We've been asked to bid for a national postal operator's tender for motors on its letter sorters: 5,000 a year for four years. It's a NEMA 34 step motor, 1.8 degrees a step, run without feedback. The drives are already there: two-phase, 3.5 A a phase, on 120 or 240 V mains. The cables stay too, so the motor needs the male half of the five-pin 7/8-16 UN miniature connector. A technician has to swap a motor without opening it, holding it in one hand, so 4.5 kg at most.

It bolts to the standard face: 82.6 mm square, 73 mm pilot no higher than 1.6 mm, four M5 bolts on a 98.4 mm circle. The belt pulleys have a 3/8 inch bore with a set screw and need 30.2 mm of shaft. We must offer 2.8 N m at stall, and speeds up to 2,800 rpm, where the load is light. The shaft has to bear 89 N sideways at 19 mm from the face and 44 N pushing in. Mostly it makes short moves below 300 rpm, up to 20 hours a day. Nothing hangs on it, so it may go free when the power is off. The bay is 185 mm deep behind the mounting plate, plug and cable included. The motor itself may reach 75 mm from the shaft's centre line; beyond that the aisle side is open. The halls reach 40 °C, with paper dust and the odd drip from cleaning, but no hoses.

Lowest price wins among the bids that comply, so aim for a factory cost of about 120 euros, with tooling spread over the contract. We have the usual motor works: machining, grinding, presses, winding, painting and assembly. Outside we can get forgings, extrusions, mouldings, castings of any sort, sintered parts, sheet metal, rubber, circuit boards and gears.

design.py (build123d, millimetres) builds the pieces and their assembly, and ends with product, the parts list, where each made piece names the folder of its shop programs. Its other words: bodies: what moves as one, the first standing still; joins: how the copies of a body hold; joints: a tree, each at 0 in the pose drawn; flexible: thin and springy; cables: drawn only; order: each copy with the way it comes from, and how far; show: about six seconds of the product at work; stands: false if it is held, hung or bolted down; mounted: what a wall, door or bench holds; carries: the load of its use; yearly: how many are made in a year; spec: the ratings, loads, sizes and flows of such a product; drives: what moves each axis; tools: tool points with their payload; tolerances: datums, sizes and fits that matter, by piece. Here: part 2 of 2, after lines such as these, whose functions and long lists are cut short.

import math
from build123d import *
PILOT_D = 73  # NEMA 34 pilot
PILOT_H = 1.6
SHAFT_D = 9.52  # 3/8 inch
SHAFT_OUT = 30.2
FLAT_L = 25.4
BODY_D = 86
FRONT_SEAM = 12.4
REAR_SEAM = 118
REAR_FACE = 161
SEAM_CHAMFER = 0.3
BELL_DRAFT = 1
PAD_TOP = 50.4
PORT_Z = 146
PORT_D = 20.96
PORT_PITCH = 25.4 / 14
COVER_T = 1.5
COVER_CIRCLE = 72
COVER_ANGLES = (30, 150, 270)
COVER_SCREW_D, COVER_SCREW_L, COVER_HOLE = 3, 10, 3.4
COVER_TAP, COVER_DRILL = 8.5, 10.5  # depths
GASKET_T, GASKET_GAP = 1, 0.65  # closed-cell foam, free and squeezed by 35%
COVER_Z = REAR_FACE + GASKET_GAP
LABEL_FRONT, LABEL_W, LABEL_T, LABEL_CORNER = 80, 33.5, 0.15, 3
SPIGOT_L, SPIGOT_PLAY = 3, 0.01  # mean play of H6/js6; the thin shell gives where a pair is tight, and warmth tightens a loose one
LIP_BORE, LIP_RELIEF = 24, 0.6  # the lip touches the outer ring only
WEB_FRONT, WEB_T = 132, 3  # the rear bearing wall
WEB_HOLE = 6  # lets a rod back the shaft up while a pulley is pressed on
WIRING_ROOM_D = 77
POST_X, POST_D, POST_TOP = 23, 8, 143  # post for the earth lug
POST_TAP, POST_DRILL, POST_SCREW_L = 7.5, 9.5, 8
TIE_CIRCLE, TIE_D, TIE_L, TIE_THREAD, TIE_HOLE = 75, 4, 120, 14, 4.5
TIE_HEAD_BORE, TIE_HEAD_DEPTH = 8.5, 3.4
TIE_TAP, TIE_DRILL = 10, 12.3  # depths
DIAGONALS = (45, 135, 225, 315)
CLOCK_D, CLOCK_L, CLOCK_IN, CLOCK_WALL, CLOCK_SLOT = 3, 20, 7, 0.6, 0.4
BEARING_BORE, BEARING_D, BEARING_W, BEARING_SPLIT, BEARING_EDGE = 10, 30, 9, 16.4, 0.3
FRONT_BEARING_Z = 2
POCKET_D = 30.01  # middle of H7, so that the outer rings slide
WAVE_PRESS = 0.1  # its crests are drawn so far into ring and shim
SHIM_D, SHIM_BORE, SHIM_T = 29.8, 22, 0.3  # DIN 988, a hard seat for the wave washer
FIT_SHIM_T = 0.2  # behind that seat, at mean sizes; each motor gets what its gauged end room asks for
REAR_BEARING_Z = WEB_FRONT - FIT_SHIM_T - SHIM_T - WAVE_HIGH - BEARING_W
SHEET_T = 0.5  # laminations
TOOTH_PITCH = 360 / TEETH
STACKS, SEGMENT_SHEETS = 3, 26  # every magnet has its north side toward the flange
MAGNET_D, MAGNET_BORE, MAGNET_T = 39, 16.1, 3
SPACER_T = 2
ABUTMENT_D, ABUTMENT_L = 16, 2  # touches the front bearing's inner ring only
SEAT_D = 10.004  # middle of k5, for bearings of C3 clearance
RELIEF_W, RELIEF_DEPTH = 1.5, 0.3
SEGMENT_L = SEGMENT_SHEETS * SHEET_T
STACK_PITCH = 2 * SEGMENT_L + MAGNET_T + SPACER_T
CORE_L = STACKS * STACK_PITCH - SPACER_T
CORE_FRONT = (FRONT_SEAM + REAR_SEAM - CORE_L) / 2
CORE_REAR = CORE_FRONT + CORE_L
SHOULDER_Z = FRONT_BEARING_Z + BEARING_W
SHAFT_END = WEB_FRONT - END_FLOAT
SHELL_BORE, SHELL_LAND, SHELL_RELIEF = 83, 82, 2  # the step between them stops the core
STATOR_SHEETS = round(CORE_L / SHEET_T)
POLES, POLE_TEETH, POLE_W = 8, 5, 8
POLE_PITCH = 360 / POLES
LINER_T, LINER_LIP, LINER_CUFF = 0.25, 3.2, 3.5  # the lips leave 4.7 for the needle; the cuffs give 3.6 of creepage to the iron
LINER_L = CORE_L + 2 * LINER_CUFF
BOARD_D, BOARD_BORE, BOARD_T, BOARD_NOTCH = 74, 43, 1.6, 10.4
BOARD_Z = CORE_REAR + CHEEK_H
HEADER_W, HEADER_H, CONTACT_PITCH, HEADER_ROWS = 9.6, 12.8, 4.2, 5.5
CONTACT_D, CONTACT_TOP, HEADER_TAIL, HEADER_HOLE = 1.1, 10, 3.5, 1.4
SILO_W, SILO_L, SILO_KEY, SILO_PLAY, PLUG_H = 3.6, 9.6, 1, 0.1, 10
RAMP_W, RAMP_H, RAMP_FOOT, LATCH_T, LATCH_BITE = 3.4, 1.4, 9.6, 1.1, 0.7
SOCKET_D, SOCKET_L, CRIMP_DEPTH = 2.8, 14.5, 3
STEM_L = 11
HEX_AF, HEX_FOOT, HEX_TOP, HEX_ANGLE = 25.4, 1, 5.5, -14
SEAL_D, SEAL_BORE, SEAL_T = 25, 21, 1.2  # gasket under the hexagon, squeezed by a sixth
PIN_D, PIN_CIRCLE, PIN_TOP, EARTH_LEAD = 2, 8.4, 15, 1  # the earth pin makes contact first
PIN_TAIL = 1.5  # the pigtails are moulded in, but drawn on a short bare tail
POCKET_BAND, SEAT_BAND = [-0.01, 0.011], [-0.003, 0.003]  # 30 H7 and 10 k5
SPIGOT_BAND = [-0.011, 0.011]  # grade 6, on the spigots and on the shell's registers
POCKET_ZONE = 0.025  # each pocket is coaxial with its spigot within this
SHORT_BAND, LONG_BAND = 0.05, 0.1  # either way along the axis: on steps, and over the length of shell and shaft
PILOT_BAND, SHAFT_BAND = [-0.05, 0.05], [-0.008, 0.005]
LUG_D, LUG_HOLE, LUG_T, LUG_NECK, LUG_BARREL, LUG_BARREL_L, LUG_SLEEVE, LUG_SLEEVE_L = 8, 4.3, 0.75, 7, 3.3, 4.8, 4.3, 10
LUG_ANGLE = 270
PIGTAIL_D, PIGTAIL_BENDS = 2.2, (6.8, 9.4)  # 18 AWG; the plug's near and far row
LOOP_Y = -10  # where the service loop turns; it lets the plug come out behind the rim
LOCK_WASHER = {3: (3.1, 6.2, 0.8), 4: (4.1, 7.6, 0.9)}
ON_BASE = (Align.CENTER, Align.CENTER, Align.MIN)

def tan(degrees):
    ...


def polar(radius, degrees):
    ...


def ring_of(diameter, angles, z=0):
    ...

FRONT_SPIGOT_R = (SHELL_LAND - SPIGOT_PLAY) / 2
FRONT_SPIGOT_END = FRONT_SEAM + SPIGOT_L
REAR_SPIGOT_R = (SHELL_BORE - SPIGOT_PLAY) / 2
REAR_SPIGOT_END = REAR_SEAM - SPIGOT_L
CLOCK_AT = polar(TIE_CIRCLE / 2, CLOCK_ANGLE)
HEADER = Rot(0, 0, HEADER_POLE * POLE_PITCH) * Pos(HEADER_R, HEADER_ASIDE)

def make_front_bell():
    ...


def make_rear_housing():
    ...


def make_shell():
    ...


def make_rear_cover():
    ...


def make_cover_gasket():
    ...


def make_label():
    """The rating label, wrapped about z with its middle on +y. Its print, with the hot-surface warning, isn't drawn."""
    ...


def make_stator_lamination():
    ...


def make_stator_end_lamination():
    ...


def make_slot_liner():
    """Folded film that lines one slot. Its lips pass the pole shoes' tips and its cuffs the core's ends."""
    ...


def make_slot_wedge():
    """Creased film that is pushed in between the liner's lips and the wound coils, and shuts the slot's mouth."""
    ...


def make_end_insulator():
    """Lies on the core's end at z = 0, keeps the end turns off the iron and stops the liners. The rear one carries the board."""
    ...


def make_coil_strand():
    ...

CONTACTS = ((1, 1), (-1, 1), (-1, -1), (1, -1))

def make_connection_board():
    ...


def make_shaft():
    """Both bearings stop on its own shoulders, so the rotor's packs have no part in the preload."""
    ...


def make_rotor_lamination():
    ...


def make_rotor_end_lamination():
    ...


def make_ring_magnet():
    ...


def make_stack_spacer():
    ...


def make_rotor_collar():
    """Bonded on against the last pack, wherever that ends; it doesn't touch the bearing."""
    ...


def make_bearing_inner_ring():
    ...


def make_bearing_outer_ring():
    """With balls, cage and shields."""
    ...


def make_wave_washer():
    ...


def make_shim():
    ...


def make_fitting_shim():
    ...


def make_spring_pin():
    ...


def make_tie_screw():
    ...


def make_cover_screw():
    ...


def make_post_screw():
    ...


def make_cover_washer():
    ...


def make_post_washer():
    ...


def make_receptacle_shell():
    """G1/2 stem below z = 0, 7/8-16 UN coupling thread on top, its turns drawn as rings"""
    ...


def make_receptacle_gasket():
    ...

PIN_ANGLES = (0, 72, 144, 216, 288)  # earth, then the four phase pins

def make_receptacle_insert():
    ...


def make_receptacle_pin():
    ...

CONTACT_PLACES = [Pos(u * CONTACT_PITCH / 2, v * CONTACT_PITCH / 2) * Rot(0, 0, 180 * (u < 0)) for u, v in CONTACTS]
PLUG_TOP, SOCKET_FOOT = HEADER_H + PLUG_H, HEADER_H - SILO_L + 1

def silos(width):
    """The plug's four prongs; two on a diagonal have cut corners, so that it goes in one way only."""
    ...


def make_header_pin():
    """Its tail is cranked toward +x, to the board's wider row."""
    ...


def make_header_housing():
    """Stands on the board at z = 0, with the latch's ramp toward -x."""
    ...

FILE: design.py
def make_plug_housing():
    """As mated, in the header's frame. Its latch rocks on a web when the thumb presses its top."""
    side, prongs = -HEADER_W / 2, Pos(0, 0, HEADER_H) * silos(SILO_W)
    arm, hook, web = side - RAMP_H - SILO_PLAY, RAMP_FOOT - SILO_PLAY, HEADER_H + PLUG_H / 2
    with BuildPart() as plug:
        with Locations((0, 0, HEADER_H)):
            Box(HEADER_W, HEADER_W, PLUG_H, align=ON_BASE)
        extrude(prongs, amount=SILO_L, dir=(0, 0, -1))
        with BuildSketch(Plane.XZ):
            Polygon((side, web), (side, web + LATCH_T), (arm, web + LATCH_T), (arm, PLUG_TOP), (arm - LATCH_T, PLUG_TOP), (arm - LATCH_T, hook - 1.5),
                    (arm, hook - 1.5), (side - RAMP_H + LATCH_BITE, hook), (arm, hook), (arm, web), align=None)
        extrude(amount=RAMP_W / 2, both=True)
        with Locations(*CONTACT_PLACES):
            Cylinder(CONTACT_D / 2 + 0.2, PLUG_TOP, align=ON_BASE, mode=Mode.SUBTRACT)
            with Locations((0, 0, SOCKET_FOOT)):
                Cylinder(SOCKET_D / 2, PLUG_TOP, align=ON_BASE, mode=Mode.SUBTRACT)
    return plug.part


def make_plug_contact():
    """A socket for the header's pin below, a crimp barrel above; its springs and barbs are left out"""
    with BuildPart() as contact:
        with Locations((0, 0, SOCKET_FOOT)):
            Cylinder(SOCKET_D / 2, SOCKET_L, align=ON_BASE)
        Cylinder(CONTACT_D / 2, CONTACT_TOP + 0.5, align=ON_BASE, mode=Mode.SUBTRACT)
        with Locations((0, 0, SOCKET_FOOT + SOCKET_L - CRIMP_DEPTH)):
            Cylinder(PIGTAIL_D / 2 + 0.05, CRIMP_DEPTH, align=ON_BASE, mode=Mode.SUBTRACT)
    return contact.part


def make_earth_lug():
    with BuildPart() as lug:
        with BuildSketch():
            Circle(LUG_D / 2)
            Rectangle(LUG_NECK - 0.2, 0.85 * LUG_BARREL, align=(Align.MIN, Align.CENTER))
            Circle(LUG_HOLE / 2, mode=Mode.SUBTRACT)
        extrude(amount=LUG_T)
        with BuildSketch(Plane.YZ.offset(LUG_NECK - 0.8)):
            with Locations((0, LUG_BARREL / 2)):
                Circle(LUG_BARREL / 2)
                Circle(LUG_BARREL / 2 - LUG_T, mode=Mode.SUBTRACT)
        extrude(amount=LUG_BARREL_L)
    return lug.part


def make_earth_lug_sleeve():
    with BuildPart() as sleeve:
        with BuildSketch(Plane.YZ.offset(LUG_NECK)):
            with Locations((0, LUG_BARREL / 2)):
                Circle(LUG_SLEEVE / 2)
                Circle(LUG_BARREL / 2 + 0.03, mode=Mode.SUBTRACT)
        extrude(amount=LUG_SLEEVE_L)
    return sleeve.part


# ---------------------------------------------------------------- places

AXIS_H = BODY_D / 2 + FRONT_SEAM * tan(BELL_DRAFT)
MOTOR = Pos(0, 0, AXIS_H) * Plane.YZ.location  # the motor frame in the product's
UPRIGHT = Rot(-90, 0, 0)  # turns a piece's z toward the receptacle
OVER = Rot(0, 180, 0)
RECEPTACLE = Pos(0, PAD_TOP, PORT_Z) * UPRIGHT
ON_BOARD = Pos(0, 0, BOARD_Z + BOARD_T) * HEADER
LUG = Pos(POST_X, 0, POST_TOP) * Rot(0, 0, LUG_ANGLE)
STACK_FRONTS = [CORE_FRONT + k * STACK_PITCH for k in range(STACKS)]
SEGMENTS = [place for z in STACK_FRONTS for place in (Pos(0, 0, z), Pos(0, 0, z + 2 * SEGMENT_L + MAGNET_T) * OVER)]  # north, south
PINS = [RECEPTACLE * Pos(*polar(PIN_CIRCLE / 2, a), EARTH_LEAD * (a == 0)) for a in PIN_ANGLES]


def along(z, x=0, y=0):
    return MOTOR * Pos(x, y, z)


# ---------------------------------------------------------------- wiring

REARWARD, UP = Vector(0, 0, 1), Vector(0, 1, 0)


def point(place, *xyz):
    return (place * Pos(*xyz)).position


def cable(d, finish, *stations):
    """A wire through (point, direction) stations of the motor frame."""
    in_product = lambda v: [round(c, 3) for c in (v.Z, v.X, v.Y)]
    return {"d": d, "finish": finish, "through": [["stator", in_product(p + UP * AXIS_H), in_product(way)] for p, way in stations]}


def u_turn(x, to_x, y, z):
    """Down at x, round below y, and up again at to_x."""
    return [(Vector(x, y, z), -UP), (Vector((x + to_x) / 2, y - abs(to_x - x) / 2, z), Vector(math.copysign(1, to_x - x), 0, 0)), (Vector(to_x, y, z), UP)]


def pigtails():
    """The receptacle's five wires, each with a service loop. Plug and lug are crimped on at the bench, and pass the port."""
    ends = [point(pin, 0, 0, -STEM_L - PIN_TAIL) for pin in PINS]
    for end, contact, (_, row), colour in zip(ends[1:], CONTACT_PLACES, CONTACTS, ("black", "orange", "red", "yellow")):
        mouth, crimp = (point(ON_BOARD * contact, 0, 0, z) for z in (PLUG_TOP, SOCKET_FOOT + SOCKET_L - CRIMP_DEPTH))
        bend = PIGTAIL_BENDS[row < 0]
        yield cable(PIGTAIL_D, f"{colour} plastic", (end, -UP), *u_turn(end.X, mouth.X, LOOP_Y, mouth.Z + bend),
                    (mouth + (REARWARD - UP) * bend, UP), (mouth, -REARWARD), (crimp, -REARWARD))
    mouth, crimp = (point(LUG, x, 0, LUG_BARREL / 2) for x in (LUG_NECK + LUG_SLEEVE_L, LUG_NECK - 0.8 + LUG_BARREL_L))
    yield cable(PIGTAIL_D, "green plastic", (ends[0], -UP), *u_turn(ends[0].X, *mouth), (crimp, UP))


if __name__ == "__main__":
    stator_sheet, rotor_sheet, rotor_end_sheet = make_stator_lamination(), make_rotor_lamination(), make_rotor_end_lamination()
    liner, wedge, insulator, strand = make_slot_liner(), make_slot_wedge(), make_end_insulator(), make_coil_strand()
    magnet, spacer, inner_ring, outer_ring = make_ring_magnet(), make_stack_spacer(), make_bearing_inner_ring(), make_bearing_outer_ring()
    tie_screw, cover_screw, cover_washer, spring_pin = make_tie_screw(), make_cover_screw(), make_cover_washer(), make_spring_pin()
    pin, header_pin, plug_contact = make_receptacle_pin(), make_header_pin(), make_plug_contact()
    cover_holes = [polar(COVER_CIRCLE / 2, a) for a in COVER_ANGLES]
    assembly = Compound(children=[
        MOTOR * make_front_bell(),  # Front bell-1
        MOTOR * make_shell(),  # Shell-1
        MOTOR * make_rear_housing(),  # Rear housing-1
        along(REAR_FACE - (GASKET_T - GASKET_GAP) / 2) * make_cover_gasket(),  # Cover gasket-1
        along(COVER_Z) * make_rear_cover(),  # Rear cover-1
        along(LABEL_FRONT) * make_label(),  # Label-1
        *[along(CORE_FRONT + k * SHEET_T) * stator_sheet for k in range(STATOR_SHEETS - 1)],  # Stator lamination
        along(CORE_REAR - SHEET_T) * make_stator_end_lamination(),  # Stator end lamination-1
        *[along(z, *CLOCK_AT) * spring_pin for z in (CORE_FRONT + CLOCK_IN - CLOCK_L, CORE_REAR - CLOCK_IN)],  # Spring pin
        *[along(CORE_FRONT - LINER_CUFF) * Rot(0, 0, k * POLE_PITCH) * liner for k in range(POLES)],  # Slot liner
        *[along(CORE_FRONT - LINER_CUFF) * Rot(0, 0, k * POLE_PITCH) * wedge for k in range(POLES)],  # Slot wedge
        along(CORE_FRONT) * OVER * insulator,  # End insulator-1
        along(CORE_REAR) * insulator,  # End insulator-2
        *[along(CORE_FRONT) * Rot(0, 0, k * POLE_PITCH) * strand for k in range(POLES)],  # Coil strand
        along(BOARD_Z) * make_connection_board(),  # Connection board-1
        MOTOR * ON_BOARD * make_header_housing(),  # Header housing-1
        *[MOTOR * ON_BOARD * place * header_pin for place in CONTACT_PLACES],  # Header pin
        MOTOR * ON_BOARD * make_plug_housing(),  # Plug housing-1
        *[MOTOR * ON_BOARD * place * plug_contact for place in CONTACT_PLACES],  # Plug contact
        MOTOR * make_shaft(),  # Shaft-1
        *[MOTOR * pack * Pos(0, 0, k * SHEET_T) * rotor_sheet for pack in SEGMENTS for k in range(SEGMENT_SHEETS - 1)],  # Rotor lamination
        *[MOTOR * pack * Pos(0, 0, SEGMENT_L - SHEET_T) * rotor_end_sheet for pack in SEGMENTS],  # Rotor end lamination
        *[along(z + SEGMENT_L) * magnet for z in STACK_FRONTS],  # Ring magnet
        *[along(z - SPACER_T) * spacer for z in STACK_FRONTS[1:]],  # Stack spacer
        along(CORE_REAR) * make_rotor_collar(),  # Rotor collar-1
        *[along(z) * inner_ring for z in (FRONT_BEARING_Z, REAR_BEARING_Z)],  # Bearing inner ring
        *[along(z) * outer_ring for z in (FRONT_BEARING_Z, REAR_BEARING_Z)],  # Bearing outer ring
        along(REAR_BEARING_Z + BEARING_W - WAVE_PRESS) * make_wave_washer(),  # Wave washer-1
        along(WEB_FRONT - FIT_SHIM_T - SHIM_T) * make_shim(),  # Shim-1
        along(WEB_FRONT - FIT_SHIM_T) * make_fitting_shim(),  # Fitting shim-1
        *[along(TIE_HEAD_DEPTH, *polar(TIE_CIRCLE / 2, a)) * OVER * tie_screw for a in DIAGONALS],  # Tie screw
        *[along(COVER_Z + COVER_T, *xy) * cover_washer for xy in cover_holes],  # Cover washer
        *[along(COVER_Z + COVER_T + LOCK_WASHER[COVER_SCREW_D][2], *xy) * cover_screw for xy in cover_holes],  # Cover screw
        MOTOR * RECEPTACLE * Pos(0, 0, (HEX_FOOT - SEAL_T) / 2) * make_receptacle_gasket(),  # Receptacle gasket-1
        MOTOR * RECEPTACLE * make_receptacle_shell(),  # Receptacle shell-1
        MOTOR * RECEPTACLE * make_receptacle_insert(),  # Receptacle insert-1
        *[MOTOR * place * pin for place in PINS],  # Receptacle pin
        MOTOR * LUG * make_earth_lug(),  # Earth lug-1
        MOTOR * LUG * make_earth_lug_sleeve(),  # Earth lug sleeve-1
        along(POST_TOP + LUG_T, POST_X) * make_post_washer(),  # Post washer-1
        along(POST_TOP + LUG_T + LOCK_WASHER[TIE_D][2], POST_X) * make_post_screw(),  # Post screw-1
    ])


def copies(name, count):
    return [f"{name}-{k + 1}" for k in range(count)]


def put(*names, way=None, travel=20, **words):
    return {"put": list(names), **({"from": way, "travel": travel} if way else {}), **words}


def stacked(name, sheets, facing=1):
    """A pack, as the die's last station locks it together: one sheet a stroke, the end sheet first."""
    return {"group": name, "steps": [put(sheets[-1]), *[put(sheet, way=[-facing, 0, 0], travel=2) for sheet in sheets[-2::-1]]]}


def tapped(d, pitch, start, end):
    return {"male": False, "d": d, "pitch": pitch, "from": list(start), "to": list(end)}


def bearing_carrier(seam, spigot_r, spigot_end, bearing_z, floor, *more):
    """The tolerances of bell or housing: it seats on its shoulder and centres on its spigot."""
    spigot = [spigot_r, 0, (seam + spigot_end) / 2]
    return {"datums": [[BODY_D / 2 - 2 * SEAM_CHAMFER, 0, seam], spigot], "features": [
        {"at": spigot, "size": SPIGOT_BAND}, {"at": [POCKET_D / 2, 0, bearing_z + BEARING_W / 2], "size": POCKET_BAND, "position": POCKET_ZONE},
        {"at": [(LIP_BORE + POCKET_D) / 4, 0, floor], "place": SHORT_BAND}, *more]}


shell_ends = [[BODY_D / 2 - 2 * SEAM_CHAMFER, 0, z] for z in (FRONT_SEAM, REAR_SEAM)]
registers = [[SHELL_LAND / 2, 0, FRONT_SEAM + SPIGOT_L], [SHELL_BORE / 2, 0, REAR_SEAM - SPIGOT_L]]
shoulders = [[(SEAT_D + ABUTMENT_D) / 4, 0, z] for z in (SHOULDER_Z, REAR_BEARING_Z)]
seats = [[SEAT_D / 2, 0, z + BEARING_W / 2] for z in (FRONT_BEARING_Z, REAR_BEARING_Z)]

FRONT, REAR, TOP = [-1, 0, 0], [1, 0, 0], [0, 0, 1]
BLACK = "#1b1c20 paint"
RECEPTACLE_NAME = "receptacle 7/8-16 UN, 5 male pins, G1/2, with leads, 600 V 8 A"
LUG_NAME = "crimp ring terminal M4, red, 0.5-1.5 mm2"
HEADER_NAME = "board header Mini-Fit Jr. 5566-04A, 4 pins, upright, keyed, 600 V 9 A"
PLUG_NAME = "latching plug Mini-Fit Jr. 5557-04R with 4 crimp terminals for 18 AWG, keyed, 600 V 9 A"
liners, wedges, strands = (copies(name, POLES) for name in ("Slot liner", "Slot wedge", "Coil strand"))
header_pins, plug_contacts = copies("Header pin", 4), copies("Plug contact", 4)
stator_sheets = [*copies("Stator lamination", STATOR_SHEETS - 1), "Stator end lamination-1"]
rotor_packs = [[*[f"Rotor lamination-{k * (SEGMENT_SHEETS - 1) + n}" for n in range(1, SEGMENT_SHEETS)], f"Rotor end lamination-{k + 1}"] for k in range(len(SEGMENTS))]
behind_packs = ["Ring magnet-1", "Stack spacer-1", "Ring magnet-2", "Stack spacer-2", "Ring magnet-3", "Rotor collar-1"]
rotor_stack = [part for k, pack in enumerate(rotor_packs) for part in (*pack[::(-1) ** k], behind_packs[k])]  # from the shaft's shoulder to the collar
bare_stator, bare_rotor = round(SHELL_RELIEF / SHEET_T), round(RELIEF_W / SHEET_T)
pinned = round(CLOCK_IN / SHEET_T / 2)  # the sheet in the middle of a spring pin's grip

product = {
    "name": "NEMA 34 round-body hybrid step motor",
    "yearly": 5000,
    "pieces": {
        "Front bell": {"folder": "front_bell", "material": "aluminium A380", "finish": BLACK},
        "Shell": {"folder": "shell", "material": "mild steel S235", "finish": BLACK},
        "Rear housing": {"folder": "rear_housing", "material": "aluminium A356", "finish": BLACK, "threads": [
            *[tapped(TIE_D, 0.7, (x, y, z), (x, y, z + TIE_TAP)) for x, y, z in ring_of(TIE_CIRCLE, DIAGONALS, REAR_SPIGOT_END)],
            *[tapped(COVER_SCREW_D, 0.5, (x, y, z), (x, y, z - COVER_TAP)) for x, y, z in ring_of(COVER_CIRCLE, COVER_ANGLES, COVER_Z)],
            tapped(TIE_D, 0.7, (POST_X, 0, POST_TOP), (POST_X, 0, POST_TOP - POST_TAP)),
            tapped(PORT_D, PORT_PITCH, (0, PAD_TOP, PORT_Z), (0, WIRING_ROOM_D / 2, PORT_Z))]},
        "Cover gasket": {"folder": "cover_gasket", "material": "foam", "finish": "black rubber"},
        "Rear cover": {"folder": "rear_cover", "material": "aluminium 5052-H32", "finish": BLACK},
        "Label": {"folder": "label", "material": "PET", "finish": "white plastic", "flexible": True},
        "Stator lamination": {"folder": "stator_lamination", "material": "electrical steel M400-50A", "finish": "steel"},
        "Stator end lamination": {"folder": "stator_end_lamination", "material": "electrical steel M400-50A", "finish": "steel"},
        "Slot wedge": {"folder": "slot_wedge", "material": "PET", "finish": "white plastic", "flexible": True},
        "Connection board": {"folder": "connection_board", "material": "FR4", "finish": "green plastic"},
        "Slot liner": {"folder": "slot_liner", "material": "PET", "finish": "white plastic", "flexible": True},
        "End insulator": {"folder": "end_insulator", "material": "PA6-GF30 V0", "finish": "#e8e2d0 plastic"},
        "Coil strand": {"folder": "coil_strand", "material": "copper", "finish": "copper", "flexible": True},  # enamelled; pliable only until it is varnished
        "Shaft": {"folder": "shaft", "material": "stainless steel 303", "finish": "stainless steel"},
        "Rotor lamination": {"folder": "rotor_lamination", "material": "electrical steel M400-50A", "finish": "steel"},
        "Rotor end lamination": {"folder": "rotor_end_lamination", "material": "electrical steel M400-50A", "finish": "steel"},
        "Stack spacer": {"folder": "stack_spacer", "material": "aluminium 5052-H32", "finish": "aluminium"},
        "Rotor collar": {"folder": "rotor_collar", "material": "aluminium 6061-T6", "finish": "aluminium"},
        "Ring magnet": {"bought": "ring magnet 39 x 16.1 x 3, unmagnetised, oriented along its axis, neodymium N35SH, 150 C", "material": "neodymium magnet", "finish": "nickel", "grams": 22.3},
        "Bearing inner ring": {"bought": "BEARING 6200"},  # ordered as 6200-ZZ C3: shielded, greased, with a motor's clearance
        "Bearing outer ring": {"bought": "BEARING 6200"},
        "Wave washer": {"bought": "wave spring washer for bearing 6200, 29.8 x 23 x 0.4, 3 free, 65 N at 2", "material": "spring steel", "finish": "blackened steel", "grams": 0.89, "flexible": True},
        "Shim": {"bought": "shim ring DIN 988 22 x 30 x 0.3, steel", "material": "steel strip, cold rolled", "finish": "steel", "grams": 0.75},
        "Fitting shim": {"bought": "shim ring DIN 988 22 x 30 x 0.2, steel", "material": "steel strip, cold rolled", "finish": "steel", "grams": 0.5},  # stocked in 0.1 too
        "Tie screw": {"bought": "motor through screw M4 x 120, pan head, cross recess, 8.8, with locking patch", "material": "steel", "finish": "blackened steel", "grams": 12.8,
                      "threads": [{"male": True, "d": TIE_D, "pitch": 0.7, "from": [0, 0, TIE_THREAD - TIE_L], "to": [0, 0, -TIE_L]}]},
        "Cover screw": {"bought": "ISO7045 M3x10", "finish": "#55575a steel"},
        "Post screw": {"bought": "ISO7045 M4x8"},
        "Cover washer": {"bought": "spring lock washer M3, DIN 127 B, 3.1 x 6.2 x 0.8", "material": "spring steel", "finish": "blackened steel", "grams": 0.11},
        "Post washer": {"bought": "spring lock washer M4, DIN 127 B, 4.1 x 7.6 x 0.9", "material": "zinc steel", "finish": "zinc steel", "grams": 0.2},
        "Receptacle gasket": {"bought": "flat sealing washer 21 x 25 x 1.2, NBR", "material": "rubber NBR", "finish": "black rubber", "grams": 0.2},
        "Receptacle shell": {"bought": RECEPTACLE_NAME, "material": "aluminium", "finish": BLACK, "grams": 11,
                             "threads": [{"male": True, "d": PORT_D, "pitch": PORT_PITCH, "from": [0, 0, HEX_FOOT], "to": [0, 0, -STEM_L]}]},
        "Receptacle insert": {"bought": RECEPTACLE_NAME, "material": "PVC", "finish": "#e0c010 plastic", "grams": 5.5},
        "Receptacle pin": {"bought": RECEPTACLE_NAME, "material": "brass", "finish": "gold", "grams": 0.7},
        "Spring pin": {"bought": "slotted spring pin ISO 8752 3 x 20, heavy duty, 6.32 kN", "material": "spring steel", "finish": "oiled spring steel", "grams": 0.67, "flexible": True},
        "Header housing": {"bought": HEADER_NAME, "material": "pa66", "finish": "natural white nylon", "grams": 0.7},
        "Header pin": {"bought": HEADER_NAME, "material": "brass, tinned", "finish": "tin", "grams": 0.11},
        "Plug housing": {"bought": PLUG_NAME, "material": "pa66", "finish": "natural white nylon", "grams": 1.1},
        "Plug contact": {"bought": PLUG_NAME, "material": "brass, tinned", "finish": "tin", "grams": 0.15},
        "Earth lug": {"bought": LUG_NAME, "material": "copper, tinned", "finish": "tin", "grams": 0.56},
        "Earth lug sleeve": {"bought": LUG_NAME, "material": "pvc", "finish": "red plastic", "grams": 0.08},
    },
    "tolerances": {
        "Front bell": bearing_carrier(FRONT_SEAM, FRONT_SPIGOT_R, FRONT_SPIGOT_END, FRONT_BEARING_Z, FRONT_BEARING_Z,
                                      {"at": [PILOT_D / 2, 0, -PILOT_H / 2], "size": PILOT_BAND}),
        "Rear housing": bearing_carrier(REAR_SEAM, REAR_SPIGOT_R, REAR_SPIGOT_END, REAR_BEARING_Z, WEB_FRONT),
        "Shell": {"datums": [shell_ends[0], registers[1]], "features": [
            *[{"at": at, "size": SPIGOT_BAND} for at in registers], {"at": shell_ends[1], "place": LONG_BAND}]},
        "Shaft": {"features": [
            *[{"at": at, "size": SEAT_BAND} for at in seats], {"at": [SHAFT_D / 2, 0, (FLAT_L - SHAFT_OUT) / 2], "size": SHAFT_BAND},
            {"at": shoulders[0], "place": SHORT_BAND}, *[{"at": at, "place": LONG_BAND} for at in (shoulders[1], [WEB_HOLE / 2, 0, SHAFT_END])]]},
    },
    "bodies": {"stator": ["Front bell-1"], "rotor": ["Shaft-1", *rotor_stack, *copies("Bearing inner ring", 2)]},
    "joins": [
        # The locks hold every sheet to the next; they are named where a sheet lies over a relief and takes no epoxy
        *[[pack[k], pack[k + 1], "press"] for pack, bare in ((stator_sheets, bare_stator), (rotor_stack, bare_rotor)) for k in range(bare)],
        # Epoxy that cures at 80 C holds the core in the shell, and packs, magnets, spacers and collar on the shaft
        *[[a, b, "glue"] for a, b in zip(rotor_stack, rotor_stack[1:]) if a in behind_packs or b in behind_packs],
        *[[sheet, "Shell-1", "glue"] for sheet in stator_sheets[bare_stator:]],
        *[[part, "Shaft-1", "glue"] for part in rotor_stack[bare_rotor:]],
        *[[inner, "Shaft-1", "press"] for inner in copies("Bearing inner ring", 2)],
        ["Spring pin-1", stator_sheets[pinned], "press"], ["Spring pin-2", stator_sheets[-pinned], "press"],
        # Baked varnish bonds wire, wedges, liners and insulators to each other and to the whole core; one join is named for each
        *[[part, liner, "glue"] for parts in (strands, wedges) for part, liner in zip(parts, liners)],
        *[[liner, stator_sheets[STATOR_SHEETS // 2], "glue"] for liner in liners],
        ["End insulator-1", stator_sheets[0], "glue"], ["End insulator-2", stator_sheets[-1], "glue"],
        *[[part, "Connection board-1", "solder"] for part in (*strands, *header_pins)],
        ["Plug housing-1", "Header housing-1", "snap"],
        ["Label-1", "Shell-1", "glue"],
    ],
    "joints": [{"name": "shaft", "type": "hinge", "on": "stator", "moves": "rotor", "at": [0, 0, AXIS_H], "axis": [1, 0, 0]}],
    # 2.8 N m is the stall torque at 3.5 A; it falls with speed, to an estimated third at 2,800 rpm
    "drives": [{"joint": "shaft", "by": ["Stator lamination-1", "Rotor lamination-1"], "rated": 2.8, "peak": 2.8, "speed": 16800, "brake": False}],
    "tools": [{"on": "Shaft-1", "at": [-19, 0, AXIS_H], "payload_kg": 9.1}],
    # Supply: an outside bipolar microstepping drive on 120 or 240 V mains gives 3.5 A a phase; fuse and stop are there.
    # Phase A: two pins, black and orange pigtails, plug, header, and the board's tracks through four poles in series.
    # Phase B: the same with red and yellow, on the poles between. Earth: first-make pin, green pigtail, lug on the housing.
    "cables": [*pigtails()],
    "order": [
        put("Shell-1"),
        {"group": "wound core", "steps": [
            stacked("stator pack", stator_sheets), put("@stator pack"),
            put("End insulator-1", way=FRONT), put(*liners, way=REAR, travel=LINER_L + 5), put("End insulator-2", way=REAR),
            *[put(wire, in_place="wound") for wire in strands], put(*wedges, way=REAR, travel=LINER_L + 20),
            put("Spring pin-1", way=FRONT), put("Spring pin-2", way=REAR),
            {"group": "board", "steps": [put("Connection board-1"), put("Header housing-1", *header_pins, way=REAR)]},
            put("@board", way=REAR)]},  # a comb guides the tails; they are soldered, and the stator is varnished with the header capped
        put("@wound core", way=REAR, travel=REAR_SEAM),  # bonded into the warmed shell, on a mandrel that centres its bore on the registers; then honed through and washed
        *[stacked(f"segment {k + 1}", pack, (-1) ** k) for k, pack in enumerate(rotor_packs)],
        {"group": "rotor", "steps": [
            put("Shaft-1"),
            *[put(part, way=REAR, travel=CORE_L + 25) for k, behind in enumerate(behind_packs) for part in (f"@segment {k + 1}", behind)],
            # A comb in the tooth gaps holds the six packs in line while the epoxy cures. The rotor, still unmagnetised, is ground on its centres and washed.
            put("Bearing inner ring-1", "Bearing outer ring-1", way=FRONT, travel=45), put("Bearing inner ring-2", "Bearing outer ring-2", way=REAR)]},
        # The end room is gauged over shell, bell, housing and rotor; fitting shims are laid in until the wave washer will be pressed to 2 or less
        {"group": "rear end", "steps": [put("Rear housing-1"), put("Fitting shim-1", way=FRONT), put("Shim-1", way=FRONT), put("Wave washer-1", way=FRONT)]},
        put("@rear end", way=REAR, travel=30),  # over the spring pin, then the header; the motor now stands on it, shaft up
        put("@rotor", way=FRONT, travel=WEB_FRONT + 5),
        put("Front bell-1", way=FRONT, travel=50),
        put(*copies("Tie screw", 4), way=FRONT, travel=TIE_L + 10),  # the closed motor is then magnetised, by one pulse along its axis
        put("Receptacle gasket-1", way=TOP),
        put("Receptacle shell-1", "Receptacle insert-1", *copies("Receptacle pin", 5), way=TOP),  # screwed in with thread locker, plug and lug hanging free
        put("Earth lug-1", "Earth lug sleeve-1", way=REAR, travel=30), put("Post washer-1", way=REAR, travel=30), put("Post screw-1", way=REAR, travel=35),
        put("Plug housing-1", *plug_contacts, way=REAR, travel=32),
        put("Cover gasket-1", way=REAR), put("Rear cover-1", way=REAR),
        put(*copies("Cover washer", 3), way=REAR), put(*copies("Cover screw", 3), way=REAR),
        put("Label-1", way=TOP),
    ],
    "show": [*[{"move": {"shaft": k * TOOTH_PITCH / 4}, "seconds": 0.2} for k in range(1, 6)], {"move": {"shaft": 90}, "seconds": 1},
             {"move": {"shaft": 810}, "seconds": 2, "steady": True}, {"move": {"shaft": 0}, "seconds": 2}],
    "carries": [{"on": ["Shaft-1"], "newtons": 89}],
    "stands": False,
    "mounted": ["Front bell-1"],
    "spec": {"size": [None, BODY_D, None], "grams": 3800, "mates": [["Front bell-1", "NEMA 34"]], "loads": [
        {"on": "Shaft-1", "newtons": 89, "way": [0, 0, -1], "at": [-19, 0, AXIS_H]},
        {"on": "Shaft-1", "newtons": 44, "way": [1, 0, 0], "at": [-SHAFT_OUT, 0, AXIS_H]},
        {"joint": "shaft", "newton_metres": 2.8}]},
}
